A firm that rents lifeguard equipment to beaches by the season needs a motorised rescue float board. The rescuer lies on it, steers with the body and drives out faster than by swimming. The casualty then holds on, or is strapped to it, for the way back. Renters drop it, drag it over sand and leave it in the sun, so worn sections must be replaceable, and a flat battery must not take the float out of service. It meets swimmers in surf and must not hurt them.

This is a premium product: reliability comes before price. The maker is a small marine-equipment firm with machining, sheet-metal, welding, woodworking, plastics, printing and textile shops. Its suppliers offer castings, mouldings, extrusions, electronics and surface treatment.

| Need | Target or limit |
|---|---|
| Volume | 150 a year |
| Net lift when awash in the sea | 45 kg |
| Lift left after any one puncture | at least 25 kg |
| Load on the lying surface | 450 N |
| Pull on any one grip or strap | 1,500 N |
| Forward push on the drive | 600 N |
| Electrical power at full throttle | 1,000 W |
| Running time at full power | 0.19 h |
| Thrust at rest | at least 70 N |
| Battery voltage, fully charged | at most 30 V |
| Room for a casualty's shoulders | at least 550 mm wide |
| Storage rack, length x width x height | 1,300 x 1,000 x 300 mm |
| Mass, carried by one person | at most 12 kg |
| Electrical parts | IP68, salt water |
| Moving parts | out of reach of a 12 mm test finger |
| Battery change on the beach | under 2 minutes, no special tools |
| Inflation, if any | bayonet boat pump, 36 mm valve |

# The design

**1. Find the lift without a hard edge**

At about 10 kg of own mass, 45 kg of lift needs (45 + 10) / 1.025 = 53.7 litres.

- A rigid board gives that volume, but meets swimmers with a hard rim.
- An air tube alone, 2.34 m long round a U, would have to be 171 mm thick. If one of two chambers fails, half of its 55 kg is gone and only some 17 kg of net lift is left.

I split the volume. A 120 mm tube forms the soft rim and holds 27 litres. A foam-filled hull and the drive hold as much again, 54.7 litres in all. A rubber dome parts the tube into two chambers, the larger about 15 litres.

The arms stand 620 mm apart, which takes the casualty's shoulders. The tube is 1 mm coated fabric that tears at 60 N/mm. At 0.25 bar its hoop load is 0.025 x 60 = 1.5 N/mm.

**2. Give the rescuer a stiff deck**

The deck and bottom are ASA skins, formed from 2 mm sheet to about 1.7 mm. At 150 a year, forming tools pay and injection tools don't. The deck's skirt is bonded over the bottom's upstand with a 12 mm lap. Polyurethane foam is then poured between them, so it backs both skins whatever their thickness. It bears 0.25 MPa; all 450 N on a 50 x 50 mm knee make 0.18 MPa.

**3. Stop the grips from tearing the tube off**

A worn tube must come off the hull. Each arm has a PVC flap with an 8 mm bead, which slides along an 8.8 mm groove with a 4 mm throat. The bow rests in a cove, so the hull pushes the tube ahead of it.

The bead alone leaves the bow loose. This tube folds at pi x 0.025 x 60³ = 17 N m, and 1,500 N in the middle of a 100 mm free span already makes 37.5 N m. So five M8 bolts rise through nylon blocks in the hull into nylon saddles inside the tube.

- Bolt: 1,500 / 36.6 mm² = 41 MPa.
- Block under the bolt head: 1,500 / 69 mm² = 22 MPa.
- Side bands: their full width lies over a saddle.
- Shoulder straps: the front foot begins 12.5 mm outside its saddle. With half the pull there, 750 x 12.5 x 69 / 81.5 = 7.9 N m. Pulled close to that foot, it takes all 1,500 N: 15.9 N m.
- Bow handle: its pads lie 72 mm each side of the bolt. With a saddle like the others, which reach 29 mm, 750 x 43 x 91 / 134 = 22 N m could fold the tube. So the bow saddle reaches 52 mm each side of its bolt, which leaves 750 x 20 x 91 / 111 = 12.3 N m. At the bolt it bears 750 x 52 / 3,000 mm³ = 13 MPa.
- Rubber dome: a 12 mm lap fits between the bow saddle and the mitre's tape. At 0.25 bar its glue is sheared with 273 N / 4,450 mm² = 0.06 MPa if the starboard chamber fails. If the port one fails, the dome turns inside out and its lap is peeled with 273 N / 371 mm = 0.7 N/mm, which needs a test.

Webbing is sewn to wide cloth doublers before these are glued on, so no stitch pierces the air tube.

**4. Drive without an exposed propeller**

An open propeller needs a guard and still catches hair. I use a water jet in one pod, 85 mm in diameter and 505 mm long, with battery, controller and motor inside. Hung wholly below the keel it would raise the height from 272 to about 315 mm, over the rack's limit, so it lies half sunk in a tunnel.

Water enters through 5.5 mm holes. About 280 are clear of the joints, 6,700 mm² in all, so 7.7 l/s enters at about 1.2 m/s. The upper half has only a 3 mm gap to the tunnel; the lower half alone would see 2.3 m/s.

Seven 11.5 mm jets would stop the 12 mm test finger but let in a child's, and the impeller lies only some 44 mm in, behind fixed vanes. So 31 jets of 5.5 mm form the outlet. Like the inlets, they stop even a small child's test finger of 5.6 mm, and their 737 mm² match the 727 mm² of the seven.

**5. Match impeller, motor and shaft**

| Item | Value |
|---|---|
| Torque the impeller needs at 5,500 rpm | 1.5 N m, estimated |
| Motor, direct drive | 1.5 N m rated, 1.7 N m peak |
| Shaft power | 1.5 x 576 rad/s = 864 W |
| Thrust at 7.7 l/s | 1,025 x 0.0077 x 10.5 m/s = 83 N |
| 8 mm shaft at its 3 mm pin hole, 1.7 N m | 1,700 / 68 mm³ = 25 MPa, before the hole's stress peak |

Friction in the small jets takes about 0.02 x 8.5 / 5.5 = 3% of the head, so I count on 80 N. The motor has no reserve over the estimate. If the pump is less efficient, the 54 A current limit slows it. A reducer would add length and another lubricated part. Thrust goes through the front 608 bearing into the end shield.

The motor housing is anodised aluminium and stands in the inlet flow, which cools the motor and, through the end shield and a gap pad, the controller. Two lip seals run on a chromed track.

**6. Fit the energy into the tube**

Twelve 21700 cells hold 12 x 3.6 x 4.5 = 194 Wh. At 21.6 V x 47 A = 1,015 W they last 0.19 h. One module of six would last half as long. Six in series reach 25.2 V when full, and a ring of six leaves room for leads inside the 76 mm bore. An aluminium shoe takes each cell's heat to the wet body.

**7. Change the battery by changing the pod**

Opening a sealed case on sand invites leaks. Instead the whole pod slides out: an acetal T-rail runs in a nylon keel box, and a pin turned by a coin locks it. The box is closed ahead, so 600 N bears on a solid wall. The charge port lies in the rail, so the pod must come off to be charged; a spare pod keeps the float working.

**8. Get the signal to a submerged receiver**

A bought hand remote commands the drive at 2.4 GHz, which water blocks. An aerial under the bow ridge is wired to a second one above the pod, so no connector crosses the joint. Its loss, about 30 dB, is an estimate, to be measured afloat. Releasing the trigger, losing the signal or pressing the nose button stops the drive.

**Making**

- Tube, doublers and pads: cut cloth, glued.
- Skins: formed ASA. Groove rails and bead flaps: extruded PVC.
- Blocks, saddles, keel box, impeller, vane ring and battery frames: nylon powder printing, which needs no tools at this volume.
- Pod body: extruded and bored aluminium. Nose, housing, end shield and shaft: turned. Inlet sleeve: rolled sheet.
- Bought: motor, cells, protection boards, valves, buckles, bearings, seals, remote.

**Assembly and service**

1. Tape the aerials and their lead under the deck, bond the skins over the blocks, pour the foam stern up, then fit keel box and groove rails.
2. Line and join the tube panels, close the ends, and glue on the sewn webbing.
3. Build the drive. Load the battery into the body and plug in its leads with the drive 90 mm out; the slack loops into the battery spacer.
4. Slide the slack tube onto the hull, fit the five bolts and inflate.
5. Slide in the pod and lock it.

To clear weed, the pod comes out first, since two of the screws face the tunnel; then four screws release sleeve and nozzle together.

**Check against the brief**

| Target | Verdict |
|---|---|
| 150 a year | met by processes with light tooling; not costed |
| Lift 45 kg | not shown: 54.7 x 1.025 - 10.1 = 46.0 kg in the sea is only 1 kg over, if the foam keeps to 0.04 g/cm³; the first float is to be weighed awash, and needs a thicker tube if it falls short; 44.6 kg in fresh water |
| One puncture, 25 kg | met, about 30 kg, if the rubber dome's lap holds; its peeling is to be tested |
| Deck 450 N | met, 0.18 MPa in the foam |
| Grips 1,500 N | not met after a day in the sun: vented at 0.3 bar and 50 °C, the tube keeps 0.18 bar at 20 °C and folds at 12 N m, not 17, while the bow handle makes 12.3 and a shoulder strap up to 15.9. The strap's front foot must move over its saddle, and the tube be pumped up before launch. An end strap pulled sideways folds its arm at 49 N; whether cloth and glue then bear 1,500 N is to be worked out. All grips to be tested |
| Push 600 N | met, 4.3 MPa on the stop; it acts 46 mm below the stop, and that tilt pulls the last rail screw with only about 95 N |
| 1,000 W, 0.19 h | not shown: 21.6 V x 47 A = 1,015 W, but the voltage sags under this load and as the cells run down, and 0.19 h needs their full nominal charge; both are to be worked out from the cells' curve at 23.5 A and tested, and stronger cells chosen if they fall short |
| Thrust 70 N | to be tested; the 80 N are an estimate |
| 30 V | met, 25.2 V |
| Shoulder room 550 mm | met, 620 mm |
| Rack | met only upside down, when it lies level on its tube, about 1,170 x 865 x 272 mm; the right way up it leans on its pod and one edge by about 15 degrees, and is then too high |
| 12 kg | met, about 10 kg |
| IP68 | to be tested |
| 12 mm finger | met, 5.5 mm holes at inlet and outlet, which also keep a child's test finger off the impeller |
| Change in 2 minutes | to be tested; up to ten turns of the pin |
| Pump | met, 36 mm valves |
| Faster than swimming | open; drag with a rescuer aboard and thrust under way are to be worked out |
| Swimmers unhurt | soft rim, but hair can pass the 5.5 mm inlets to the impeller; to be tested, with a finer screen if it catches |
| Drops, sand, sun | tube and pod can be replaced, the bonded hull only whole; drops and the cells' heat in the sun are to be tested |

Still open: the buckle halves meet round a casualty only if the arms are pulled inward. Folding an arm at the stern takes about 17 / 0.35 = 49 N at its end. This needs a trial in the water. So strapping a casualty in is a need not met yet. The arms' ends lie 740 mm apart, and the two straps with their buckle reach only 147 + 117 = 264 mm. The end straps must be some 480 mm longer in all and adjustable, so that the buckle closes with the arms at rest. Still to be worked out is how they are tightened in the water, and where their spare webbing is stowed so that it catches nobody and lets the arms slide off the hull.

Open points, not yet in the model that follows:

- These hold up its release: longer, adjustable end straps, and the shoulder straps' front feet moved over their saddles.

design.py (build123d, millimetres) builds the pieces and their assembly, and ends with product, the parts list, where each made piece names the folder of its shop programs. Its other words: bodies: what moves as one, the first standing still; joins: how the copies of a body hold; joints: a tree, each at 0 in the pose drawn; after: joints that move first; holds_by: the pair that keeps a setting, or hand, or load; stops: copies that meet at the end of a range; cables: drawn only; order: each copy with the way it comes from, and how far; show: about six seconds of the product at work; stands: false if it is held, hung or bolted down; comes_out: pulls right out; beside: lies by the product; tube: a soft hose that may be pinched shut; carries: the load of its use; yearly: how many are made in a year; spec: the ratings, loads, sizes and flows of such a product; drives: what moves each axis; tools: tool points with their payload; balances: it walks, flies, swims or balances. Part 1 of 4:

FILE: design.py
"""Motorised rescue float: an inflatable U-tube, a sandwich hull that slides into it, and a water-jet pod under the keel."""

import functools
import math

from build123d import *


# Frame: x across (port is +x), y aft from the bow, z up from the underside of the pod.

# ---------------------------------------------------------------- tube
TUBE_R = 60
TUBE_Z = 171  # height of its axis
FABRIC = 1  # Hypalon: a polyester weave coated with CSM and CR, 1,300 g/m2, that tears at 60 N a mm
TURN = 30  # each of the six mitres turns the tube so far
BOW_L, QUARTER_L = 220, 165  # panel lengths on the axis
ARM_X = 370
ARM_END = 1005  # centre of the end domes
PANEL_LAP, LAP_FROM, JOGGLE_R = 25, 168, 30  # the long seam's glued lap begins so many degrees from the inner side, over the top
BAFFLE_X, BAFFLE_T, BAFFLE_LAP = -65, 2, 12  # a moulded rubber dome parts the tube into two chambers; its lap fits between bow saddle and mitre tape
TAPE_W, TAPE_T = 40, 0.5  # inside each mitre, and along the inside of the long seam
STRIP_W, STRIP_T = 12, 1.5  # rubbing strip over the long seam
STRIP_RAMP, STRIP_BEND = 12, 15  # degrees and radius by which it climbs a doubler
VALVE_Y, VALVE_D = 760, 36  # flush under each arm, for the bayonet of a boat pump
RELIEF_Y, RELIEF_D = 860, 24
VALVE_FLANGE, VALVE_DEEP, VALVE_CAP = 12, 34, 6

# ---------------------------------------------------------------- webbing
WEB_T, WEB_W = 1.5, 38
SEAM_PULL = 0.2  # how far stitches and glue draw a flat strap into the round tube
HANDLE_T, HANDLE_FOOT, HANDLE_RISE, HANDLE_SLOPE, HANDLE_TOP = 3, 30, 33, 42, 5
HANDLE_BENDS = (12, 38)
HANDLE_PAD, HANDLE_PAD_X = (40, 45), 72  # along and round the tube
DOUBLER = (194, 86)  # spreads the handle's pull over enough glue
BAND_ALONG = 90  # from the first mitre
BAND_FEET = (10, 90, 206)  # degrees from the inner side, over the top
BAND_LIFT, BAND_END, BAND_PAD = 9, 9, (44, 24)
# A band's pads are sewn to a doubler that goes right round the tube, 35 wider than the webbing on each side. With 1,500 N on one grip a foot
# pulls with 1,170 N, which shears the 12,000 mm2 of glue beside and behind it with 0.1 MPa.
WRAP_W, WRAP_GAP, WRAP_BEND = WEB_W + 2 * 35, 2, 2  # its ends butt in the cove, where a saddle clamps them; the gap is in degrees
NOTCH_R = 3  # both ends are notched for the bolt, alike for port and starboard
WRAP_RAMP = 6  # the shoulder strap's doubler climbs onto it
STRAP_W, STRAP_T, STRAP_Z = 60, 3, 248  # padded shoulder strap
STRAP_FROM, STRAP_SPLAY, STRAP_L, STRAP_FOOT = (262, 150), 13, 478, 42
# Each end of a shoulder strap pulls 35 or more inside the edge of its patch, so that the glue is sheared (0.1 MPa at 1,500 N) and not peeled.
ANCHOR_PAD, AFT_PAD_Y = (160, 120), 640
DOUBLER_AHEAD, DOUBLER_AFT, DOUBLER_WRAP = 40, 80, 60  # from the second mitre, and degrees to each side of the top
TAB_W, TAB_ABOVE, TAB_BELOW = 25, 79, 50
ADJUSTER_AT, ADJUSTER_L, ADJUSTER_W, ADJUSTER_H = 484, 36, 32, 9  # ADJUSTER_AT: its front bar, along the strap
ADJUSTER_PITCH, ADJUSTER_BAR = 14, 4
TAIL_FOOT, TAIL_DROP, TAIL_SLOPE, TAIL_FREE, TAIL_SLACK = 45, 48, 10, 90, 20
END_FOOT, END_FOOT_ANGLE = 20, 14
# An arm ends in two plies of the tube's cloth: the dome, which is lapped into the arm panel, and the end strap's patch, which covers the whole dome.
# 1,500 N on the strap shear the 18,000 mm2 of glue outside its feet with 0.08 MPa, and with the air's 270 N the lap's 20,000 mm2 with 0.09.
END_LAP = 55
BUCKLE_OUT, BUCKLE_ROLL = 158, 12  # from the dome's centre; both halves hang a little inward
BUCKLE_W, BUCKLE_H, BUCKLE_SOCKET, BUCKLE_BASE = 50, 10, 52, 22
BUCKLE_SLOT, BUCKLE_BAR, BUCKLE_EYE, BUCKLE_WALL, BUCKLE_MOUTH = 4, 4, 3, 1.6, 10  # BUCKLE_EYE: the bar, from the end

# ---------------------------------------------------------------- hull
SKIN = 1.7
BOND = 0.1  # glue line
LIP_R = 4  # outer edge of the cove
HULL_LAP, LAP_GAP, LAP_DRAFT = 12, 0.25, 1.5  # the deck's skirt is bonded over the bottom's upstand like a box lid
LAP_CORNER = 1.5  # the upstand's stern corners clear those of the skirt
COVE_SWEEP = 80  # degrees of the tube that the cove wraps
RIDGE_R, RIDGE_SLOPE, RIDGE_RUN = 7, 30, 75
DECK_Z, DECK_R, DISH_Y = 113, 990, 408  # lowest point and radius of the dish, and where its round bow begins
STERN_Y, STERN_R, STERN_RAKE = 655, 8, 5
BOTTOM_HALF = 400
BOTTOM_ROWS = [
    (25, 106, 172), (55, 89, 164), (95, 75, 154), (140, 63, 141), (200, 52, 126), (270, 46, 111), (345, 43, 102), (420, 43, 101),
    (490, 43, 101), (545, 43, 101), (580, 44, 101), (607, 48, 100), (629, 58, 99), (645, 74, 97), (655, 93, 95), (661, 114, 93),
]
TUNNEL_GAP, TUNNEL_FLARE = 3, 10
CORE_DRAFT = 2
CORE_DENSITY = 0.04
PLUG_D, PLUG_L, PLUG_HEAD, PLUG_HEAD_H = 6, 6, 9, 1  # bedded in glue, it closes a vent in the ridge, by which the air leaves as the foam rises
AFT_VENT_Y = 620  # besides the bow's, a vent at each end of the ridge: these are the highest points as the hull is foamed stern up
WRAP_PLAY, WRAP_RUN_OUT = 1, 2  # the cove is relieved for the bands' doublers

# ---------------------------------------------------------------- radio: two aerials under the deck pass the signal between the pod and the air
RELAY_W, RELAY_T, RELAY_DOWN, RELAY_PLAY, COAX_D, COAX_WAY = 20, 6, 12, 0.3, 1.4, 4  # RELAY_DOWN: the bow's, from the ridge's crest
REMOTE, REMOTE_R, REMOTE_AT = (40, 110, 26), 9, (-460, 330)  # worn on the wrist; it lies beside the float
REMOTE_DISPLAY, TRIGGER_GUARD, TRIGGER = (20, 30), (34, 15), (6, 11)
RECEIVER, RECEIVER_LIFT, RECEIVER_PITCH, RECEIVER_ASIDE = (11, 3, 12), 2.5, 1.27, 1.5  # it stands on four pins in the controller
MMCX_D, MMCX_SOCKET, MMCX_PLUG = 3.5, 4, 5  # lengths as mated

# ---------------------------------------------------------------- bow bolts: they take the pull of handle, bands and straps to the hull, and lock the slide
BOLT_Y, BOLT_SEAT_Z, BOLT_D, BOLT_PITCH, BOLT_L, BOLT_HEAD = 80, 93, 8, 1.25, 40, 13  # its head is sunk under the bow
BOLT_HOLE, BOLT_POCKET, SKIN_PLAY, BLOCK = 9, 15, 1, (70, 30)  # a block between the skins, whose holes are wider by SKIN_PLAY a side
SADDLE_R, SADDLE_FOOT_R, SADDLE_TOP, SADDLE_ROOF = 12, 32, 142, 4  # a blind nut inside the tube, which clamps the cloth to the cove
BOW_SADDLE_L = 110  # the bow's is drawn out toward the handle's pads, so that their pull doesn't fold the tube
INSERT_D, INSERT_PITCH, INSERT_PILOT, INSERT_L, INSERT_Z = 12, 1.5, 11, 15, 118.5
# Each side has two more such bolts and saddles: one under the band, and one under the shoulder strap's foot, just clear of the mitre's tape.
BAND_BOLT_AT, STRAP_BOLT_AT, SIDE_SEAT_Z = QUARTER_L / 2, 57, 96  # from the first and the second mitre; their heads are sunk too
SIDE_BLOCK_END, WINDOW_W, WINDOW_RIB, WINDOW_CLEAR = 30, 20, 4, 14  # one block takes both; its ends and windows are measured from them
STEP_W, STEP_GAP = 14, 0.6  # room on its top, which glue fills, where the formed skin rounds over the end of the cove's relief

# ---------------------------------------------------------------- tube slide
SLIDE_ANGLE = 45  # below the inner side of the arm
BEAD_D, BEAD_REACH, FLAP_T, FLAP_FOOT, FLAP_SOLE = 8, 68, 3, 20, 1.5
BEAD_BORE = 3  # hollow, so that it extrudes evenly
FUNNEL_D, FLAP_CUT = 12.5, 35  # the groove's mouths are countersunk, and the flap is sawn aslant so that the bead leads
GROOVE_D, THROAT, GROOVE_FROM, GROOVE_TO = 8.8, 4, 370, 653
GROOVE_ABOVE, GROOVE_BESIDE, SOLE_PLAY = 16, 11, 0.6  # the rail's reach from the bead
BED_R, BED_DRAFT, BED_SLOPE = 7, 4, 8  # the rail's bed in the deck skin

# ---------------------------------------------------------------- pod, by stations from the tip of its nose
POD_R, POD_Y, POD_L = 42.5, 125, 505
BODY_AT, SLEEVE_AT, NOZZLE_AT = 45, 309, 446
BORE_R, SEAL_R, NOSE_SEAL_R, SPIGOT_PLAY = 38, 38.5, 39.5, 0.1  # the anodising of both faces takes 0.04 of the play
FLAT_X, SPINE_X, SPINE_W, SPINE_R = 41.7, 29.5, 14, 6  # the spine takes the rail's screws and the ports, and keys the battery
NOSE_THREAD, NOSE_PITCH, THREAD_FROM, RELIEF_L = 78, 1.5, 16, 3  # M78 x 1.5, greased, in the dry behind both O-rings; opened only for service
NOSE_FLAT, NOSE_TIP, NOSE_SPIGOT, CUP_R, FRONT_BORE = 2.2, 13, 28, 35, 34
SPANNER_D, SPANNER_PITCH, SPANNER_TO = 5, 35, 8.5  # holes for a pin spanner
CORD, GLAND_W, GLAND_DEEP, RING_BORE, NOSE_RING_BORE = 2, 2.7, 1.7, 73, 75  # greased O-rings, squeezed by 15%
NOSE_RINGS, HOUSING_RINGS = (49.5, 54), (284, 289.5)
BUTTON_THREAD, BUTTON_PITCH, BUTTON_HEAD, BUTTON_L = 22, 1, 25, 16
SLEEVE_T, INLET_D, INLET_ROWS, INLET_PITCH, INLET_COUNT = 2.5, 5.5, 14, 9, 24
FLANGE_L, SLEEVE_LAP, SLEEVE_SEAT_R, SLEEVE_PLAY = 3, 12, 40.5, 0.06  # bored seats and faced ends; the anodising takes half of the play
QUARTERS = (45, 135, 225, 315)  # radial screws, from the top
JOINT_SCREW_AT, MOUTH_R, MOUTH_L = 301, 39, 12  # the body's mouth is wider, so that the O-rings pass its screw holes untouched
NOZZLE_STRAIGHT, NOZZLE_END_R, NOZZLE_ARC, NOZZLE_LIP = 6, 32, 130, 2
OUTLET_D, GRILLE_D, GRILLE_T, GRILLE_HOLE, GRILLE_PITCH = 46, 52, 1.5, 5.5, 7.4  # like the inlets, its holes stop a child's test finger of 5.6
GRILLE_KEY, KEY_FLOOR, GRILLE_PLAY = 5, 23.5, 0.25  # a lug of the vane ring clocks the grille
JET_L, JET_MOUTH = 7, 6.6  # a tapered jet leads to each of its holes, so that the water fills it

# ---------------------------------------------------------------- pod mount
RAIL_AT, RAIL_L, RAIL_TOP = 61, 230, 51.5  # RAIL_TOP: from the pod's axis
RAIL_HEAD_W, RAIL_HEAD_H, RAIL_NECK, RAIL_LEAD = 26, 4, 20, 2
RAIL_SCREWS, RAIL_SCREW_L = (86, 134, 182, 230), 16
POD_SLIDE, RAIL_PLAY, WAY_GAP = 200, 0.4, 1.5
WAY_DRAFT, WINDOW_FLARE, ROOF_LEAD = 20, 3, 8  # way and window widen downward and the roof rises aft, so that the rail finds its slot
RAMP, RAMP_L, LIP_LEAD = 20, 28, 8  # at the end of its slide, ramps lead the pod down and out under the closed stern
BOX_W, BOX_TOP, BOX_FOOT, BOX_END, BOX_R, BOX_DRAFT = 38, 98, 85.3, 7, 3, 3  # keel box
BOX_GAP = 0.8  # it seats on its top; glue fills this gap round its sides
BUSH_D, BUSH_FLANGE, BUSH_PROUD, BUSH_FOOT = 16, 24, 1.2, 95  # located by the keel box alone
LOCK_THREAD, LOCK_PITCH, LOCK_TURNS, LOCK_HEAD, LOCK_HEAD_H, LOCK_THREAD_L = 8, 1.25, 10, 12, 6, 11
LOCK_DOG, LOCK_EYE, LOCK_BITE, LOCK_SLOT, LOCK_SLOT_H, LOCK_RELIEF, LOCK_POCKET = 6.4, 7.5, 5, 2.5, 2, 2.5, 12.5
LOCK_RING, LOCK_CORD, LOCK_RING_AT, LOCK_GLAND_W, LOCK_GLAND_D = 10, 1.5, 4, 2, 10.1  # an O-ring, squeezed by a fifth, keeps the pin set

# ---------------------------------------------------------------- three ports in the spine, sunk in the rail
VENT_AT, AERIAL_AT, CHARGE_AT = 206, 246, 264
PORT_THREAD, PORT_PITCH, PORT_L, PORT_FLANGE, PORT_FLANGE_H, PORT_KEY, PORT_H, PORT_CAP_H = 10, 1, 11, 16, 2, 13, 9, 3
CAP_THREAD, CAP_PITCH, CAP_L = 8, 0.75, 4
PORT_RING, PORT_CORD, PORT_GLAND_D, PORT_GLAND_H = 10, 1.5, 14, 1.2  # an O-ring in a milled counterbore, squeezed by a fifth

# ---------------------------------------------------------------- drive; z from the motor housing's shoulder
HOUSING_FRONT, CUP_FLOOR, HOUSING_END = -30, -14, 124
CAN_R, CAN_FROM, CAN_TO, HUB_R, HUB_FROM = 28, 29, 68, 15, 98
STATOR_D, STATOR_BORE, STACK_AT, STACK_L, WINDING_L, WINDING_RIM, SLOTS, TOOTH = 50, 27, 8, 50, 8, 2.5, 12, 4.2
ROTOR_D, ROTOR_BORE, ROTOR_OVER, POLES = 26, 12, 1, 8
BEARING_BORE, BEARING_D, BEARING_W, INNER_RING_D, BALL_D = 8, 22, 7, 12.5, 4  # 608
FRONT_BEARING, REAR_BEARING, WAVE_H, WAVE_PRESS, THROUGH_D = -12, 72, 1.2, 0.2, 16
JOURNAL_D, RUN_D, SLIP_SEAT_D, STATOR_SEAT_D = 8.004, 7.98, 22.01, 50.04  # k5 under the bearings; slip fits; the stator's glue line
SEALS_AT, SEAL_SHIM = (107, 115), (15, 21, 1)  # 8 x 22 x 7, with a shim ring and grease between them
TRACK_FROM, TRACK_TO, CHROME = 104, 126, 0.025  # the shaft is hard-chromed under the lips
SHIELD_R, SHIELD_T, PILOT_L, BOSS_R, PEDESTAL_R, PEDESTAL_H = 34.5, 5, 3, 14, 22, 2.75
SCREW_CIRCLE, SHIELD_SCREWS, BOARD_SCREWS = 30, (0, 120, 240), (60, 180, 300)
BOARD_R, BOARD_T, BOARD_LIFT, PAD_T, PAD_HOLE = 34, 1.6, 4, 1.5, 7  # the thermal pad is squeezed by a sixth
PAD_CONDUCTS, PAD_SHORE = 3, 40
PHASES = [(17, -12), (18, 0), (17, 12)]  # where the stator's three pins pass the shield and plug into the board
PHASE_PIN, PHASE_HOLE, PHASE_SOCKET_D, PHASE_SOCKET_H, LEAD_HOLE = 3.6, 5.5, 6.5, 6, 6
SHOULDER_D, COLLAR_D, COLLAR_L, SHAFT_END, SHAFT_CENTRE = 11.5, 15, 3, 148, 4.6
IMPELLER_AT, IMPELLER_L, IMPELLER_R, IMPELLER_BORE = 126, 26, 35, 8.02
TIP_GAP = 0.5  # the seats' play takes 0.08 of it, their run-out and squareness 0.15 and the blades' scatter 0.15
BLADES, BLADE_PITCH, BLADE_WRAP, BLADE_FROM, BLADE_T, BLADE_EDGE, BLADE_TIP = 3, 50, 100, 9, 5, 2, 1.6  # left-handed: drag tightens its screw
DRIVE_PIN_D, DRIVE_PIN_HOLE, DRIVE_PIN_SINK, DRIVE_PIN_L, DRIVE_PIN_AT = 3, 2.98, 3.8, 16, 130  # countersunk, since the seals pass it
VANES, VANE_AT, VANE_L, VANE_T, VANE_TWIST, LINER_T, LINER_PLAY, HUB_STRAIGHT, HUB_TAIL = 7, 154, 20, 1.8, 44, 2, 0.3, 12, 26

# ---------------------------------------------------------------- battery: two modules of six 21700 cells in series
CELL_D, CELL_L, CELL_CIRCLE, CELL_PLAY, PAPER_T = 21.5, 70.2, 23, 0.25, 0.3
PACK_AT, PACK_TURN = 79, 240
HOLDER_R, HOLDER_GRIP, HOLDER_LIP, HOLDER_RIM, LIP_BORE, RIM_BORE, HOLDER_EYE, NOTCH_PLAY = 37.5, 10, 1.5, 5, 27.5, 33, 10, 0.5
LINK_W, LINK_T, TAB_R, TAB_H = 8, 0.3, 14, 5
GUARD_R, GUARD_T, GUARD_EYE, LUG_ANGLE = 29, 1.6, 7, 60
LEAD_D, LEAD_R, LEAD_PITCH = 3.5, 32, 3.8  # 2.5 mm2 silicone leads; the front module's run aft in the holders' notches
DRIVE_OUT = 90  # the leads let the drive stand so far aft, with 60 of room for the hand between its spigot and the body
SENSE_D, SENSE_BEND = 0.9, 2.8
SHOE_R, SHOE_W, SHOE_L, SHOE_TIP = 37.7, 18, 49, 0.5  # a shoe leads each cell's heat to the body, through heat-sink paste
COVER_T, CUSHION_T, CUSHION_BORE, SPACER_T = 2, 6, 34, 2  # the foam is squeezed by a third

# ---------------------------------------------------------------- what follows from these
sin = lambda degrees: math.sin(math.radians(degrees))
cos = lambda degrees: math.cos(math.radians(degrees))
tan = lambda degrees: math.tan(math.radians(degrees))
BASE = (Align.CENTER, Align.CENTER, Align.MIN)
HANG = (Align.CENTER, Align.CENTER, Align.MAX)
CUT = Mode.SUBTRACT

CORNER_1 = (BOW_L / 2, TUBE_R)
CORNER_2 = (CORNER_1[0] + QUARTER_L * cos(TURN), CORNER_1[1] + QUARTER_L * sin(TURN))
SHOULDER_L = (ARM_X - CORNER_2[0]) / cos(2 * TURN)
CORNER_3 = (ARM_X, CORNER_2[1] + SHOULDER_L * sin(2 * TURN))
CORNERS = [CORNER_1, CORNER_2, CORNER_3]
ARM_L = ARM_END - CORNER_3[1]
INSIDE_R = TUBE_R - FABRIC
PAD_R = TUBE_R + FABRIC - SEAM_PULL  # where webbing lies on a pad
SEAM_Z = TUBE_Z - TUBE_R - LIP_R  # the bottom's upper edge
SKIRT_Z = SEAM_Z - HULL_LAP  # the deck's lower edge
RIDGE_IN, PLUG_Z = (TUBE_R + RIDGE_R) * sin(COVE_SWEEP), TUBE_Z - (TUBE_R + RIDGE_R) * cos(COVE_SWEEP) + RIDGE_R  # RIDGE_IN: from the tube's axis
VENTS = [(0, TUBE_R + RIDGE_IN), (ARM_X - RIDGE_IN, AFT_VENT_Y), (RIDGE_IN - ARM_X, AFT_VENT_Y)]
BEAD_X, BEAD_Z = ARM_X - BEAD_REACH * cos(SLIDE_ANGLE), TUBE_Z - BEAD_REACH * sin(SLIDE_ANGLE)
GROOVE_L = GROOVE_TO - GROOVE_FROM
BOLT_IN, BOLTS_ALONG = BOLT_Y - TUBE_R, (BAND_BOLT_AT, STRAP_BOLT_AT)  # BOLT_IN: from the tube's axis
BOLT_ANGLE = 270 + math.degrees(math.asin(BOLT_IN / TUBE_R))  # where the bolts pass the cloth
BOX_Y, BOX_L = POD_Y + RAIL_AT - BOX_END, RAIL_L + 3 * BOX_END
RAIL_H, RAIL_Z = RAIL_TOP - FLAT_X, POD_R + RAIL_TOP
WAY_END = POD_Y + RAIL_AT + RAIL_L + POD_SLIDE + 0.3
LOCK_Y, LOCK_Z = DISH_Y, DECK_Z + BUSH_PROUD
LOCK_L = LOCK_Z - RAIL_Z + LOCK_BITE
SLEEVE_FROM = SLEEVE_AT + FLANGE_L
BODY_L, SLEEVE_L, NOZZLE_L = SLEEVE_AT - BODY_AT, NOZZLE_AT - SLEEVE_FROM, POD_L - NOZZLE_AT
SPIGOT_R, NECK_R, STEP_R = SEAL_R - SPIGOT_PLAY, MOUTH_R - SPIGOT_PLAY, SLEEVE_SEAT_R - SLEEVE_PLAY
PORTS = (VENT_AT, AERIAL_AT, CHARGE_AT)
DUCT_R = IMPELLER_R + TIP_GAP
VANE_FROM = SLEEVE_AT + VANE_AT - NOZZLE_AT  # in the nozzle
GRILLE_FROM = NOZZLE_L - NOZZLE_LIP - GRILLE_T
BOARD_AT = SLEEVE_AT + CUP_FLOOR - SHIELD_T - BOARD_LIFT
COVER_AT = PACK_AT - COVER_T
MODULE_L = CELL_L + 2 * HOLDER_RIM
SPACER_L = SLEEVE_AT + HOUSING_FRONT - PACK_AT - 2 * MODULE_L
CELL_ANGLES = [LUG_ANGLE + 30 + 60 * k for k in range(6)]


def polar(centre, radius, angle):
    return (centre[0] + radius * cos(angle), centre[1] + radius * sin(angle))


def outline_face(outline):
    """A face through (x, y) corners; (x, y, radius) is reached by an arc, clockwise if the radius is positive."""
    with BuildSketch() as face:
        with BuildLine():
            for a, b in zip(outline, outline[1:] + outline[:1]):
                if len(b) == 3:
                    RadiusArc(a[:2], b[:2], b[2])
                else:
                    Line(a[:2], b)
        make_face()
    return face.sketch


def turned(outline):
    """A body of revolution about z, from its (radius, z) outline."""
    with BuildPart() as body:
        with BuildSketch(Plane.XZ):
            add(outline_face(outline))
        revolve(axis=Axis.Z)
    return body.part


def ring(inner_r, outer_r, z0, z1):
    return turned([(inner_r, z0), (outer_r, z0), (outer_r, z1), (inner_r, z1)])


def radial(angle, radius, z):
    """A place on a round face, its z pointing outward."""
    return Rot(0, 0, angle) * Pos(radius, 0, z) * Rot(0, 90, 0)


def drilled(d, depth, thread=0, thread_depth=0):
    """What a drill, and a tap after it, take out below z = 0."""
    tapped = [(thread / 2, 0.5), (thread / 2, -thread_depth), (d / 2, -thread_depth)] if thread else [(d / 2, 0.5)]
    return turned([(0, 0.5), *tapped, (d / 2, -depth), (0, -depth - d / 2 / tan(59))])


def countersunk(d, head, depth):
    """A clearance hole with the seat of an ISO 10642 head, below z = 0."""
    return turned([(0, 0.5), (head / 2 + 0.5, 0.5), (d / 2, (d - head) / 2), (d / 2, -depth), (0, -depth)])


# ================================================================ tube
def mitred(length, radius, aft_square=False):
    """A solid length of tube along x, mitred so that +y is the inside of the bend."""
    with BuildPart() as piece:
        with BuildSketch(Plane.YZ.offset(-length / 2 - radius)):
            with Locations(Rot(0, 0, 180)):
                Circle(radius)
        extrude(amount=length + 2 * radius)
        for side, lean in ((-1, TURN / 2), (1, 0 if aft_square else TURN / 2)):
            split(bisect_by=Plane((side * length / 2, 0, 0), z_dir=(side * cos(lean), sin(lean), 0)), keep=Keep.BOTTOM)
    return piece.part


CLOTH_R, LAP_R, CLOTH_FLAT = TUBE_R - FABRIC / 2, TUBE_R + FABRIC / 2 + BOND, 1.5 * FABRIC  # middle of the cloth, and of its outer lap
JOGGLE_RISE = math.sqrt((LAP_R - JOGGLE_R) ** 2 + CLOTH_FLAT**2 - (CLOTH_R - JOGGLE_R) ** 2)
JOGGLE = math.degrees(math.atan(JOGGLE_RISE / (CLOTH_R - JOGGLE_R)) + math.atan(CLOTH_FLAT / (LAP_R - JOGGLE_R)))
LAP_SWEEP = math.degrees(PANEL_LAP / LAP_R)


def panel_shape(width):
    """Once round from the lap's inner edge, then up over that edge and on under the rubbing strip."""
    run = [(0, CLOTH_R, 360 - JOGGLE), (JOGGLE_RISE, JOGGLE_R, JOGGLE), (CLOTH_FLAT, LAP_R, LAP_SWEEP)]
    return polar((0, 0), CLOTH_R, LAP_FROM), LAP_FROM + 90, run, FABRIC, width


def panel(length, aft_square=False):
    with BuildPart() as piece:
        with Locations(Plane.YZ):
            add(ribbon(*panel_shape(length + 2 * TUBE_R)))
        add(mitred(length, TUBE_R + 3 * FABRIC, aft_square), mode=Mode.INTERSECT)
    return piece.part


def holed(piece, holes):
    """holes: rows of (x, degrees from the inner side over the top, diameter)."""
    with BuildPart() as cut:
        add(piece)
        for x, angle, d in holes:
            with Locations(Pos(x, 0, 0) * Rot(angle - 90, 0, 0)):
                Cylinder(d / 2, TUBE_R + 1, align=BASE, mode=CUT)
    return cut.part


BOW_HOLES = [(0, BOLT_ANGLE, INSERT_D)]
QUARTER_HOLES = [(BAND_BOLT_AT - QUARTER_L / 2, BOLT_ANGLE, INSERT_D)]
SHOULDER_HOLES = [(STRAP_BOLT_AT - SHOULDER_L / 2, BOLT_ANGLE, INSERT_D)]


def make_bow_panel():
    return holed(panel(BOW_L), BOW_HOLES)


def make_quarter_panel():
    return holed(panel(QUARTER_L), QUARTER_HOLES)


def make_shoulder_panel():
    return holed(panel(SHOULDER_L), SHOULDER_HOLES)


def make_starboard_shoulder_panel():
    with BuildPart() as shoulder:
        add(make_shoulder_panel())
        mirror(about=Plane.YZ, mode=Mode.REPLACE)
    return shoulder.part


ARM_HOLES = [(y - CORNER_3[1] - ARM_L / 2, 270, d) for y, d in ((VALVE_Y, VALVE_D), (RELIEF_Y, RELIEF_D))]


def make_port_arm_panel():
    return holed(panel(ARM_L, aft_square=True), ARM_HOLES)


def make_starboard_arm_panel():
    with BuildPart() as arm:
        add(make_port_arm_panel())
        mirror(about=Plane.YZ, mode=Mode.REPLACE)
    return arm.part


def dome_body(radius, lap):
    return turned([(0, -lap), (radius, -lap), (radius, 0), (0, radius, -radius)])


def make_end_dome():
    with BuildPart() as dome:  # a rosette of gores round a whole centre; their seams are lapped and glued, and are not drawn
        add(dome_body(INSIDE_R, END_LAP))
        add(dome_body(INSIDE_R - FABRIC, END_LAP + 1), mode=CUT)
    return dome.part


def make_baffle():
    with BuildPart() as baffle:
        add(dome_body(INSIDE_R, BAFFLE_LAP))
        add(dome_body(INSIDE_R - BAFFLE_T, BAFFLE_LAP + 1), mode=CUT)
    return baffle.part


def elbow(radius):
    """The tube's room on both sides of one mitre, which lies in x = 0."""
    with BuildPart() as both:
        for side in (-1, 1):
            with Locations(Rot(0, 0, side * TURN / 2) * Pos(side * TUBE_R, 0, 0)):
                add(mitred(2 * TUBE_R, radius))
    return both.part


def make_seam_tape():
    with BuildPart() as hollow:
        add(elbow(INSIDE_R - TAPE_T))
        with Locations((0, 0, TUBE_R / 2)):
            Box(TUBE_R, PANEL_LAP, TUBE_R, align=BASE, mode=CUT)  # where its ends lap
        add(elbow(INSIDE_R - 2 * TAPE_T))
    with BuildPart() as tape:  # cut on the bias, it follows the knuckle
        add(elbow(INSIDE_R))
        add(hollow.part, mode=CUT)
        Box(TAPE_W, 3 * TUBE_R, 3 * TUBE_R, mode=Mode.INTERSECT)
    return tape.part


TAPE_REACH = TAPE_W / 2 / cos(TURN / 2)  # of a mitre's tape, along the panel


def lap_tape(length, aft_square=False):
    """Sealant fills the step inside the long seam from end to end, so that domes, baffle and mitre tapes lie on a true round.
    Between them a tape covers it and the cloth's cut edge"""
    foot, edge, half = LAP_FROM - JOGGLE, polar((0, 0), LAP_R - FABRIC / 2, LAP_FROM), math.degrees(TAPE_W / 2 / INSIDE_R)
    toe, aft = polar((0, 0), INSIDE_R, foot), END_LAP if aft_square else TAPE_REACH
    wedge = [(*toe, INSIDE_R), polar(toe, JOGGLE_RISE, foot + 90), (*polar(edge, CLOTH_FLAT, LAP_FROM - 90), FABRIC / 2 - JOGGLE_R), edge,
             polar((0, 0), INSIDE_R, LAP_FROM)]
    band = [polar((0, 0), INSIDE_R, LAP_FROM - half), (*polar((0, 0), INSIDE_R, LAP_FROM + half), -INSIDE_R),
            polar((0, 0), INSIDE_R - TAPE_T, LAP_FROM + half), (*polar((0, 0), INSIDE_R - TAPE_T, LAP_FROM - half), INSIDE_R - TAPE_T)]
    with BuildPart() as sealant:
        extrude(Plane.YZ * outline_face(wedge), amount=length, both=True)
        add(mitred(length, TUBE_R + FABRIC, aft_square), mode=Mode.INTERSECT)
    with BuildPart() as tape:
        extrude(Plane.YZ * outline_face(band), amount=length, both=True)
        with Locations(((TAPE_REACH - aft) / 2, 0, 0)):
            add(mitred(length - TAPE_REACH - aft, TUBE_R, aft_square), mode=Mode.INTERSECT)
        add(sealant.part)
    return tape.part


def make_bow_lap_tape():
    with BuildPart() as tape:
        add(lap_tape(BOW_L))
        with Locations(Pos(BAFFLE_X + BAFFLE_LAP, 0, 0) * Rot(0, -90, 0)):
            Cylinder(INSIDE_R, BAFFLE_LAP + TAPE_W / 4, align=BASE, mode=CUT)  # where the baffle lies
    return tape.part


def make_quarter_lap_tape():
    return lap_tape(QUARTER_L)


def make_shoulder_lap_tape():
    return lap_tape(SHOULDER_L)


def make_port_lap_tape():
    return lap_tape(ARM_L, aft_square=True)


def make_starboard_lap_tape():
    with BuildPart() as tape:
        add(make_port_lap_tape())
        mirror(about=Plane.YZ, mode=Mode.REPLACE)
    return tape.part


def make_side_saddle():
    with BuildPart() as saddle:  # about its panel's axis
        with Locations((0, BOLT_IN, -TUBE_R)):
            Cone(SADDLE_FOOT_R, SADDLE_R, SADDLE_TOP - TUBE_Z + TUBE_R, align=BASE)
            Cylinder(INSERT_PILOT / 2, SADDLE_TOP - SADDLE_ROOF - TUBE_Z + TUBE_R, align=BASE, mode=CUT)
        Cylinder(INSIDE_R, BOW_L, rotation=(0, 90, 0), mode=Mode.INTERSECT)
    return saddle.part


def make_bow_saddle():
    rise = SADDLE_TOP - TUBE_Z + TUBE_R
    with BuildPart() as saddle:  # about its panel's axis
        with BuildSketch(Plane.XY.offset(-TUBE_R)):
            with Locations((0, BOLT_IN)):
                SlotOverall(BOW_SADDLE_L, 2 * SADDLE_FOOT_R)
        extrude(amount=rise, taper=math.degrees(math.atan((SADDLE_FOOT_R - SADDLE_R) / rise)))
        with Locations((0, BOLT_IN, -TUBE_R)):
            Cylinder(INSERT_PILOT / 2, rise - SADDLE_ROOF, align=BASE, mode=CUT)
        Cylinder(INSIDE_R, BOW_L, rotation=(0, 90, 0), mode=Mode.INTERSECT)
    return saddle.part


def make_saddle_insert():
    return ring(BOLT_D / 2, INSERT_D / 2, 0, INSERT_L)


def ribbon(start, heading, run, thickness, width):
    """A strip, width along z, whose middle follows run: rows of (straight, radius, degrees to the left)."""
    left, right, at = [polar(start, thickness / 2, heading + 90)], [polar(start, thickness / 2, heading - 90)], start
    with BuildPart() as strip:
        with BuildSketch():
            with BuildLine():
                for straight, radius, turn in run:
                    at, way = polar(at, straight, heading), math.copysign(90, turn)
                    centre = polar(at, radius, heading + way)
                    for edge, side in ((left, 90), (right, -90)):
                        reach = radius - thickness / 2 * side / way
                        if straight:
                            edge.append(polar(at, thickness / 2, heading + side))
                            Line(*edge[-2:])
                        if turn:
                            edge.append(polar(centre, reach, heading - way + turn))
                            ThreePointArc(edge[-2], polar(centre, reach, heading - way + turn / 2), edge[-1])
                    at, heading = polar(centre, radius, heading - way + turn), heading + turn
                Line(left[0], right[0])
                Line(left[-1], right[-1])
            make_face()
        extrude(amount=width / 2, both=True)
    return strip.part


def rubbing_strip_shape():
    """From the starboard end round the bow; on each quarter it climbs over the band's doubler."""
    reach, bend = PAD_R + BOND + STRIP_T / 2, 2 * STRIP_T
    gain, slope = (reach - bend) * tan(TURN / 2), (FABRIC - 2 * STRIP_BEND * (1 - cos(STRIP_RAMP))) / sin(STRIP_RAMP)
    beside = gain - WRAP_W / 2 - 2 * STRIP_BEND * sin(STRIP_RAMP) - slope * cos(STRIP_RAMP)
    side = [(ARM_L + gain, bend, TURN), (SHOULDER_L + 2 * gain, bend, TURN), (QUARTER_L - BAND_ALONG + beside, STRIP_BEND, -STRIP_RAMP),
            (slope, STRIP_BEND, STRIP_RAMP), (WRAP_W, STRIP_BEND, STRIP_RAMP), (slope, STRIP_BEND, -STRIP_RAMP), (BAND_ALONG + beside, bend, TURN)]
    lengths = [BOW_L + 2 * gain, *(row[0] for row in side[::-1])]
    back = [(length, radius, turn) for length, (_, radius, turn) in zip(lengths, side[::-1])]
    return (-ARM_X - reach, ARM_END), -90, [*side, *back, (lengths[-1], 0, 0)], STRIP_T, STRIP_W


def make_rubbing_strip():
    return ribbon(*rubbing_strip_shape())


def handle_shape():
    low, high = HANDLE_BENDS
    flank = (HANDLE_RISE - (low + high) * (1 - cos(HANDLE_SLOPE))) / sin(HANDLE_SLOPE)
    half = HANDLE_FOOT + (low + high) * sin(HANDLE_SLOPE) + flank * cos(HANDLE_SLOPE) + HANDLE_TOP / 2
    run = [(HANDLE_FOOT, low, HANDLE_SLOPE), (flank, high, -HANDLE_SLOPE), (HANDLE_TOP, high, -HANDLE_SLOPE), (flank, low, HANDLE_SLOPE),
           (HANDLE_FOOT, 0, 0)]
    return (-half, PAD_R + FABRIC + HANDLE_T / 2), 0, run, HANDLE_T, WEB_W


def make_bow_handle():
    return ribbon(*handle_shape())


def band_shape():
    """Sewn down at three places, it stands off between them as two grips."""
    reach, run, behind = PAD_R + FABRIC + WEB_T / 2, [], BAND_END
    for a, b in zip(BAND_FEET, BAND_FEET[1:]):
        half = (b - a) / 2
        bend = reach - BAND_LIFT / (1 / cos(half) - 1)
        flat = (reach - bend) * tan(half)
        run.append((behind + flat, bend, b - a))
        behind = flat
    return polar(polar((0, 0), reach, BAND_FEET[0]), -BAND_END, BAND_FEET[0] + 90), BAND_FEET[0] + 90, [*run, (behind + BAND_END, 0, 0)], WEB_T, WEB_W


def make_bow_band():
    return ribbon(*band_shape())


def band_doubler_shape():
    """Once round the tube from the cove: up the long seam's joggle, over its lap, and down its outer edge by two tight bends."""
    low, high, start = CLOTH_R + FABRIC, LAP_R + FABRIC, BOLT_ANGLE + WRAP_GAP / 2
    first = (high - WRAP_BEND, CLOTH_FLAT)  # the centres of the two bends, from the tube's axis, with x toward where the first one's flat begins
    a, b, c = math.hypot(*first), math.hypot(low + WRAP_BEND, CLOTH_FLAT), math.hypot(2 * WRAP_BEND, CLOTH_FLAT)
    apart = math.degrees(math.atan2(CLOTH_FLAT, first[0]) + math.acos((a**2 + b**2 - c**2) / (2 * a * b)))
    second, sweep_angle = polar((0, 0), b, apart), apart + math.degrees(math.asin(CLOTH_FLAT / b))
    dive = math.degrees(math.atan2(second[1] - first[1], second[0] - first[0]) - math.atan2(CLOTH_FLAT, 2 * WRAP_BEND))
    over, before = LAP_SWEEP - math.degrees(CLOTH_FLAT / high), 360 + LAP_FROM - JOGGLE - start
    run = [(0, low, before), (JOGGLE_RISE, JOGGLE_R + FABRIC, JOGGLE), (CLOTH_FLAT, high, over), (CLOTH_FLAT, WRAP_BEND, dive),
           (CLOTH_FLAT, WRAP_BEND, sweep_angle - dive), (CLOTH_FLAT, low, 360 - WRAP_GAP - before - JOGGLE - over - sweep_angle)]
    return polar((0, 0), low, start), start + 90, run, FABRIC, WRAP_W


NOTCH_L = INSERT_D + 2 * (BAND_ALONG - BAND_BOLT_AT)


def make_band_doubler():
    with BuildPart() as doubler:
        add(ribbon(*band_doubler_shape()))
        with BuildSketch(Plane(radial(BOLT_ANGLE, INSIDE_R, 0))):
            RectangleRounded(NOTCH_L, INSERT_D, NOTCH_R)
        extrude(amount=3 * FABRIC, mode=CUT)
    return doubler.part


def shoulder_strap_shape():
    foot, bend = TUBE_Z + PAD_R + STRAP_T / 2 - STRAP_Z, 1.5 * STRAP_T
    return (bend + STRAP_FOOT, foot), 180, [(STRAP_FOOT, bend, -90), (-foot - 2 * bend, bend, -90), (STRAP_L - bend, 0, 0)], STRAP_T, STRAP_W


def make_shoulder_strap():
    return ribbon(*shoulder_strap_shape())


def strap_tab_shape():
    bend = (STRAP_T + WEB_T) / 2
    return (-TAB_ABOVE, bend), 0, [(TAB_ABOVE, bend, -180), (TAB_BELOW, 0, 0)], WEB_T, TAB_W


def make_strap_tab():
    return ribbon(*strap_tab_shape())


def tail_shape(slack):
    """From its pad up round the adjuster's middle bar and out under the lip; the rest is the end to pull."""
    foot, bend, loop = TUBE_Z + PAD_R + WEB_T / 2 - STRAP_Z, 1.5 * WEB_T, (ADJUSTER_BAR + WEB_T) / 2
    run = [(TAIL_FOOT, bend, -90), (slack - foot - bend, loop, -180), (slack + WEB_T, bend, 90 - TAIL_SLOPE), (TAIL_DROP, 30, TAIL_SLOPE),
           (TAIL_FREE, 0, 0)]
    return (ADJUSTER_PITCH - loop + bend + TAIL_FOOT, foot), 180, run, WEB_T, TAB_W


def make_port_tail():
    return ribbon(*tail_shape(0))


def make_starboard_tail():
    return ribbon(*tail_shape(TAIL_SLACK))


def end_strap_shape():
    reach, loop, bend, turn = PAD_R - FABRIC + WEB_T / 2, (BUCKLE_BAR + WEB_T) / 2, 2 * WEB_T, 90 - END_FOOT_ANGLE
    corner = ((reach - loop * sin(END_FOOT_ANGLE)) / cos(END_FOOT_ANGLE), loop)
    back = bend * tan(turn / 2)
    stem = BUCKLE_OUT - corner[0] - back
    return polar(corner, END_FOOT + back, 90 + END_FOOT_ANGLE), -turn, [(END_FOOT, bend, turn), (stem, loop, -180), (stem, bend, turn),
        (END_FOOT, 0, 0)], WEB_T, WEB_W


def make_end_strap():
    return ribbon(*end_strap_shape())


PAD_CORNER = 5


def pad(along, around, layer=0):
    """A patch that lies on top of the tube, whose axis is x, or on so many patches."""
    radius = TUBE_R + (layer + 0.5) * FABRIC
    sweep_angle = math.degrees(around / radius)
    with BuildPart() as patch:
        with BuildSketch(Plane.XY.rotated((90 - sweep_angle / 2, 0, 0))):
            with Locations((0, radius)):
                Rectangle(along, FABRIC)
        revolve(axis=Axis.X, revolution_arc=sweep_angle)
        fillet(patch.edges().sort_by(SortBy.LENGTH)[:4], PAD_CORNER)
    return patch.part


def make_handle_doubler():
    return pad(*DOUBLER)


def make_handle_pad():
    return pad(*HANDLE_PAD, layer=1)


def make_band_pad():
    return pad(*BAND_PAD, layer=1)


def make_anchor_pad():
    return pad(*ANCHOR_PAD)


def knuckle(radius):
    """The second mitre of the port side, with the band's doubler ahead of it."""
    edge = QUARTER_L - BAND_ALONG - WRAP_W / 2
    with BuildPart() as both:
        add(elbow(radius))
        with Locations(Rot(0, 0, -TURN / 2) * Rot(0, -90, 0)):
            add(turned([(0, edge - 2 * WRAP_RAMP), (radius - FABRIC, edge - 2 * WRAP_RAMP), (radius + FABRIC, edge), (radius + FABRIC, edge + WRAP_W),
                        (0, edge + WRAP_W)]))
    return both.part


def make_port_doubler():
    with BuildPart() as doubler:  # cut as a fan, it lies over the mitre with 2% of stretch
        add(knuckle(TUBE_R + FABRIC))
        add(knuckle(TUBE_R), mode=CUT)
        with Locations(((DOUBLER_AFT - DOUBLER_AHEAD) / 2, 0, TUBE_R * cos(DOUBLER_WRAP))):
            Box(DOUBLER_AFT + DOUBLER_AHEAD, 3 * TUBE_R, TUBE_R, align=BASE, mode=Mode.INTERSECT)
    return doubler.part


def make_starboard_doubler():
    with BuildPart() as doubler:
        add(make_port_doubler())
        mirror(about=Plane.YZ, mode=Mode.REPLACE)
    return doubler.part


def make_end_patch():
    with BuildPart() as patch:  # gored like the dome, with its seams between the dome's; its rim butts the arm panel
        add(dome_body(TUBE_R, FABRIC))
        add(dome_body(INSIDE_R, 2 * FABRIC), mode=CUT)
        split(bisect_by=Plane.XY.offset(BOND), keep=Keep.TOP)
    return patch.part


def slide_point(reach, aside=0):
    """In the section of the port arm, from the bead's centre: reach from the tube's axis along the flap, and aside from it."""
    return polar(polar((0, 0), reach - BEAD_REACH, 180 + SLIDE_ANGLE), aside, 270 + SLIDE_ANGLE)


def flap_section():
    with BuildSketch() as section:
        with Locations(slide_point(0)):
            Circle(TUBE_R + FLAP_SOLE)
        Rectangle(3 * FLAP_FOOT, FLAP_FOOT, rotation=SLIDE_ANGLE, mode=Mode.INTERSECT)
        with Locations(slide_point((TUBE_R + BEAD_REACH) / 2)):
            Rectangle(BEAD_REACH - TUBE_R + 1, FLAP_T, rotation=SLIDE_ANGLE)
        Circle(BEAD_D / 2)
        Circle(BEAD_BORE / 2, mode=CUT)
        with Locations(slide_point(0)):
            Circle(TUBE_R, mode=CUT)
    return section.sketch


FLAP_L = GROOVE_L - BEAD_D  # along the bead's centre


def make_bead_flap():
    with BuildPart() as flap:
        extrude(flap_section(), amount=GROOVE_L / 2, both=True)
        for end in (1, -1):
            split(bisect_by=Plane((0, 0, end * FLAP_L / 2), z_dir=(tan(FLAP_CUT), tan(FLAP_CUT), end)), keep=Keep.BOTTOM)
    return flap.part


def valve(d, deep):
    """A recessed valve with its glue flange, on top of the tube, whose axis is x."""
    with BuildPart() as body:
        Cylinder(INSIDE_R, 2 * d + VALVE_FLANGE, rotation=(0, 90, 0))
        Cylinder(INSIDE_R - 2, 2 * d + VALVE_FLANGE, rotation=(0, 90, 0), mode=CUT)
        Cylinder(d / 2 + VALVE_FLANGE, TUBE_R, align=BASE, mode=Mode.INTERSECT)
        with Locations((0, 0, TUBE_R - deep)):
            Cylinder(d / 2 - 0.2, deep + 1, align=BASE)
        Cylinder(TUBE_R, 3 * d, rotation=(0, 90, 0), mode=Mode.INTERSECT)
        with Locations((0, 0, TUBE_R - VALVE_CAP - 3)):
            Cylinder(d / 2 - 3, deep, align=BASE, mode=CUT)
            Cylinder(d / 4, deep / 2, align=HANG, mode=CUT)
            Cylinder(d / 12, deep / 2, align=HANG)
    return body.part


def make_inflation_valve():
    return valve(VALVE_D, VALVE_DEEP)


def make_valve_cap():
    with BuildPart() as cap:
        Cylinder(VALVE_D / 2 - 3, VALVE_CAP, align=BASE)
        with Locations((0, 0, VALVE_CAP)):
            Box(VALVE_D - 8, 4, 2.5, align=BASE)
    return cap.part


def make_relief_valve():
    return valve(RELIEF_D, VALVE_DEEP - 8)


def make_adjuster():
    with BuildPart() as frame:  # ladder lock; x along the strap, z across it
        with BuildSketch():
            with Locations((ADJUSTER_L / 2 - 4, 0)):
                SlotOverall(ADJUSTER_L, ADJUSTER_H)
        extrude(amount=ADJUSTER_W / 2, both=True)
        Box(3 * ADJUSTER_L, 2 * ADJUSTER_H, TAB_W + 1, mode=CUT)
        Cylinder(STRAP_T / 2, TAB_W + 2)
        with Locations((ADJUSTER_PITCH, 0, 0)):
            Cylinder(ADJUSTER_BAR / 2, TAB_W + 2)
        with BuildSketch():
            lip = ADJUSTER_PITCH + ADJUSTER_BAR / 2 + WEB_T + 0.5
            Polygon((lip, -1.5), (lip + 1.8, -3.1), (ADJUSTER_L - 6, 0), (ADJUSTER_L - 6, 3), (lip, 3), align=None)
        extrude(amount=TAB_W / 2 + 1, both=True)
    return frame.part


BUCKLE_POCKET = BUCKLE_SOCKET - 1.6 * BUCKLE_BAR - BUCKLE_SLOT


def strap_way(bar_x, inward):
    """What is open round a buckle's outer bar, which is round."""
    with BuildPart() as way:
        with Locations((bar_x + inward * BUCKLE_SLOT / 2, 0, 0)):
            Box(BUCKLE_BAR + BUCKLE_SLOT, WEB_W + 1, 2 * BUCKLE_H)
        with Locations((bar_x - inward * BUCKLE_BAR / 2, 0, 0)):
            Box(BUCKLE_BAR, WEB_W + 1, 2 * BUCKLE_H)
        with Locations((bar_x, 0, 0)):
            Cylinder(BUCKLE_BAR / 2, BUCKLE_W, rotation=(90, 0, 0), mode=CUT)
    return way.part

def make_buckle_socket():
    window = BUCKLE_POCKET - BUCKLE_MOUTH
    with BuildPart() as socket:  # its mouth is at x = 0
        with BuildSketch():
            with Locations((-BUCKLE_SOCKET / 2, 0)):
                RectangleRounded(BUCKLE_SOCKET, BUCKLE_W, 4)
            with Locations(*[(-BUCKLE_MOUTH - 0.45 * window, side * BUCKLE_W * 0.66) for side in (-1, 1)]):
                Ellipse(0.42 * window, 0.27 * BUCKLE_W, mode=CUT)
        extrude(amount=BUCKLE_H / 2, both=True)
        with BuildSketch(Plane.XZ):
            taper = [(0, BUCKLE_H / 2), (-0.8 * BUCKLE_POCKET, BUCKLE_H / 2), (-BUCKLE_SOCKET, 0.22 * BUCKLE_H)]
            Polygon(*taper, *[(x, -z) for x, z in taper[::-1]], align=None)
        extrude(amount=BUCKLE_W, both=True, mode=Mode.INTERSECT)
        with Locations((-BUCKLE_POCKET * 0.45, 0, 0)):
            Box(BUCKLE_POCKET * 0.9, 0.84 * BUCKLE_W, BUCKLE_H - 2 * BUCKLE_WALL, mode=CUT)
        with Locations((-BUCKLE_MOUTH - 0.43 * window, 0, 0)):
            Box(0.86 * window, BUCKLE_W + 1, BUCKLE_H - 2 * BUCKLE_WALL, mode=CUT)
        add(strap_way(BUCKLE_EYE - BUCKLE_SOCKET, 1), mode=CUT)
    return socket.part


def make_buckle_plug():
    tip, arm, thick = 0.9 * BUCKLE_POCKET - 1, 0.42 * BUCKLE_W - 0.2, 0.09 * BUCKLE_W
    catch, knee = -BUCKLE_MOUTH - 0.2, -(BUCKLE_MOUTH + tip) / 2
    with BuildPart() as plug:  # its prongs point to -x
        with BuildSketch():
            with BuildLine():
                Polyline((1, arm - thick), (1, arm), (catch, arm), (catch, BUCKLE_W / 2))
                Spline((catch, BUCKLE_W / 2), (knee, 0.47 * BUCKLE_W), (-tip, 0.3 * BUCKLE_W))
                Polyline((-tip, 0.3 * BUCKLE_W), (-tip, 0.23 * BUCKLE_W), (knee, arm - thick), (1, arm - thick))
            make_face()
            mirror(about=Plane.XZ)
            with Locations((1 - tip / 2, 0)):
                Rectangle(tip, 0.24 * BUCKLE_W)
        extrude(amount=BUCKLE_H / 2 - BUCKLE_WALL - 0.2, both=True)
        with BuildSketch(Plane.XZ):
            taper = [(0.1, BUCKLE_H / 2), (0.2 * BUCKLE_BASE, BUCKLE_H / 2), (BUCKLE_BASE, 0.22 * BUCKLE_H)]
            Polygon(*[(x, -z) for x, z in taper], *taper[::-1], align=None)
        extrude(amount=BUCKLE_W / 2, both=True)
        fillet(plug.edges().group_by(Axis.X)[-1].filter_by(Axis.Z), 4)
        add(strap_way(BUCKLE_BASE - BUCKLE_EYE, -1), mode=CUT)
        with Locations((BUCKLE_BASE - BUCKLE_EYE - 1.5 * (BUCKLE_BAR + BUCKLE_SLOT), 0)):
            Box(BUCKLE_SLOT, WEB_W + 1, 2 * BUCKLE_H, mode=CUT)
    return plug.part


# ================================================================ hull
def plan(inset, aft):
    """The tube's axis in plan, moved inward, from the starboard arm round the bow to the port arm."""
    reach = inset / cos(TURN / 2)
    port = [(x - reach * sin((k + 0.5) * TURN), y + reach * cos((k + 0.5) * TURN)) for k, (x, y) in enumerate(CORNERS)] + [(ARM_X - inset, aft)]
    return [(-x, y) for x, y in port[::-1]] + port


def rim_body(wall, floor):
    """Lip, cove and ridge, swept round the U."""
    axis, lip = (0, TUBE_Z), (0, SEAM_Z)
    ridge = polar(axis, TUBE_R + RIDGE_R, COVE_SWEEP - 90)
    crest = polar(ridge, RIDGE_R - wall, 90 - RIDGE_SLOPE)
    foot = polar(crest, RIDGE_RUN, -RIDGE_SLOPE)
    path = [(x, y, 0) for x, y in plan(0, STERN_Y + 20)]
    with BuildPart() as rim:
        with BuildLine():
            Polyline(*path)
        with BuildSketch(Plane(path[0], x_dir=(1, 0, 0), z_dir=(0, -1, 0))):
            with BuildLine():
                CenterArc(lip, LIP_R - wall, 90, 90)
                CenterArc(axis, TUBE_R + wall, -90, COVE_SWEEP)
                CenterArc(ridge, RIDGE_R - wall, 90 - RIDGE_SLOPE, COVE_SWEEP + RIDGE_SLOPE)
                Polyline(crest, foot, (foot[0], floor), (wall - LIP_R - (SEAM_Z - floor) * tan(LAP_DRAFT), floor), (wall - LIP_R, SEAM_Z))
            make_face()
        sweep(transition=Transition.RIGHT)
    return rim.part


def dish_body(wall, floor):
    """What lies under the deck's dish, inside the ridge."""
    centre, radius = DECK_Z + DECK_R, DECK_R + wall
    with BuildPart() as dish:
        with BuildSketch(Plane.XY.offset(floor)):
            Polygon(*plan(TUBE_R + RIDGE_R, STERN_Y + 20), align=None)
        extrude(amount=TUBE_Z + 20 - floor)
        with BuildSketch(Plane.YZ):
            with BuildLine():
                bow = CenterArc((DISH_Y, centre), radius, 90, 30)
                Polyline(bow @ 1, ((bow @ 1).X, centre), (STERN_Y + 40, centre), (STERN_Y + 40, centre + radius), bow @ 0)
            make_face()
        revolve(axis=Axis((0, 0, centre), (0, 1, 0)), mode=CUT)
    return dish.part


def stern_body(wall):
    """All that lies ahead of the raked stern and its rounded upper edge."""
    rake = Pos(0, STERN_Y, DECK_Z - STERN_R) * Rot(STERN_RAKE, 0, 0) * Pos(0, 0, DECK_R)
    with BuildPart() as stern:
        with BuildSketch(Plane.YZ):
            with BuildLine():
                edge = CenterArc((-STERN_R, DECK_R - 0.5), STERN_R - wall, 0, -75)
                far = polar(tuple(edge @ 1), 2 * STERN_Y, -165)
                Polyline(edge @ 1, far, (far[0], 1.3 * DECK_R), (-wall, 1.3 * DECK_R), edge @ 0)
            make_face()
        revolve(axis=Axis.Y)
    return stern.part.moved(rake)


def bed_section(grow):
    """Section of the groove rail's bed, open upward, about the port bead."""
    bead, radius = (0, 0), BED_R + grow
    with BuildSketch() as section:
        with BuildLine():
            bed = CenterArc(bead, radius, 180 + BED_DRAFT, 90 - BED_DRAFT + BED_SLOPE)
            wall_top = polar(tuple(bed @ 0), 55, 90 + BED_DRAFT)
            floor_end = polar(tuple(bed @ 1), 45, BED_SLOPE)
            Polyline(bed @ 0, wall_top, (floor_end[0], wall_top[1]), floor_end, bed @ 1)
        make_face()
    return section.sketch


def on_tube(side, corner, along):
    """On the tube's axis, so far past a mitre; y points into the U."""
    heading = (corner + 1) * TURN
    x, y = polar(CORNERS[corner], along, heading)
    return Pos(side * x, y, TUBE_Z) * Rot(0, 0, side * heading)


def cove_relief(wall):
    """Room for a band's doubler, about z"""
    radius, half = TUBE_R + FABRIC + wall, WRAP_W / 2 + WRAP_PLAY
    end = [(radius, half), (radius - 1.2 * FABRIC, half + WRAP_RUN_OUT), (0, half + WRAP_RUN_OUT)]
    return turned([*[(r, -z) for r, z in end[::-1]], *end])


@functools.cache
def deck_body(wall, floor):
    with BuildPart() as deck:
        add(rim_body(wall, floor))
        with Locations(*[on_tube(side, 0, BAND_ALONG) * Rot(0, -90, 0) for side in (1, -1)]):
            add(cove_relief(wall), mode=CUT)
        add(dish_body(wall, floor))
        add(stern_body(wall), mode=Mode.INTERSECT)
        with BuildSketch(Plane.XZ.offset(-STERN_Y - 10)):
            with Locations((BEAD_X, BEAD_Z)):
                add(bed_section(wall))
            mirror(about=Plane.YZ)
        extrude(amount=STERN_Y - CORNER_2[1], mode=CUT)
    return deck.part


@functools.cache
def bottom_face(wall):
    """The bottom, lofted through arcs; with a wall, the face so far inside it."""
    if wall:
        outer, steps = bottom_face(0), [k / 60 for k in range(61)]
        way = wall * math.copysign(1, outer.normal_at(0.5, 0.5).Z)
        return Face.make_surface_from_array_of_points([[outer.position_at(u, v) + outer.normal_at(u, v) * way for u in steps[::4]]
                                                       for v in steps], tol=0.01)
    arcs = [Wire([Edge.make_three_point_arc((-BOTTOM_HALF, y, side), (0, y, keel), (BOTTOM_HALF, y, side))]) for y, keel, side in BOTTOM_ROWS]
    return Shell.make_loft(arcs).face()


def tunnel_body(wall):
    """The pod's bed: half round with flared sides, a round nose, open aft."""
    radius = POD_R + TUNNEL_GAP + wall
    with BuildSketch(Plane.XZ) as half:
        with BuildLine():
            arch = CenterArc((0, 0), radius, TUNNEL_FLARE, 90 - TUNNEL_FLARE)
            skirt = polar(tuple(arch @ 0), 25, TUNNEL_FLARE - 90)
            Polyline(arch @ 0, skirt, (0, skirt[1]), arch @ 1)
        make_face()
    with BuildPart() as tunnel:
        revolve(half.sketch, axis=-Axis.Z, revolution_arc=180)
        extrude(tunnel.faces().filter_by(Plane.XZ), amount=STERN_Y, dir=(0, 1, 0))
    return tunnel.part.moved(Pos(0, POD_Y + POD_R, POD_R))


def box_body(grow, floor, width=BOX_W, length=BOX_L, top=BOX_TOP, front=BOX_Y, draft=BOX_DRAFT):
    """The keel box's outside, drafted and rounded; grown, it is its bed in the bottom skin."""
    top += grow
    spread = 2 * (top - floor) * tan(draft) + 2 * grow * tan(45 - draft / 2)
    with BuildPart() as box:
        with BuildSketch(Plane.XY.offset(floor)):
            with Locations((0, front + length / 2)):
                Rectangle(width + spread, length + spread)
        extrude(amount=top - floor, taper=draft)
        fillet([e for e in box.edges() if e.center().Z > floor + 1], BOX_R + grow)
    return box.part


def way_body(wall):
    """Room for the rail, from the keel box aft"""
    with BuildPart() as room:
        add(box_body(wall, POD_R + 20, RAIL_HEAD_W + 2 * WAY_GAP, WAY_END + RAMP_L - LOCK_Y, RAIL_Z + WAY_GAP, LOCK_Y, WAY_DRAFT))
        split(bisect_by=Plane((0, WAY_END, RAIL_Z), z_dir=(0, sin(RAMP), cos(RAMP))).offset(wall), keep=Keep.BOTTOM)
    return room.part


@functools.cache
def bottom_body(wall, top):
    inset = SKIN + LAP_GAP + wall - (top - SEAM_Z) * tan(LAP_DRAFT)
    with BuildPart() as bottom:
        with BuildSketch(Plane.XY.offset(top)):
            Polygon(*plan(inset - LIP_R, STERN_Y - inset - (SEAM_Z - DECK_Z + STERN_R) * tan(STERN_RAKE)), align=None)
        extrude(amount=top - 20, dir=(0, 0, -1), taper=LAP_DRAFT)
        if wall < LAP_CORNER:
            fillet([e for e in bottom.edges() if abs(e.tangent_at().Z) > 0.5 and e.center().Y > LOCK_Y], LAP_CORNER - wall)
        extrude(bottom_face(wall), amount=150, dir=(0, 0, 1), mode=Mode.INTERSECT)
        add(tunnel_body(wall), mode=CUT)
        add(box_body(BOX_GAP + wall, POD_R + 20, top=BOX_TOP + BOND - BOX_GAP), mode=CUT)
        add(way_body(wall), mode=CUT)
    return bottom.part


POUR_D = BUSH_D + 2 * SKIN_PLAY  # the foam is poured in by the lock bush's hole
PORT_BOLTS = [tuple((on_tube(1, corner, along) * Pos(0, BOLT_IN, 0)).position)[:2] for corner, along in enumerate(BOLTS_ALONG)]
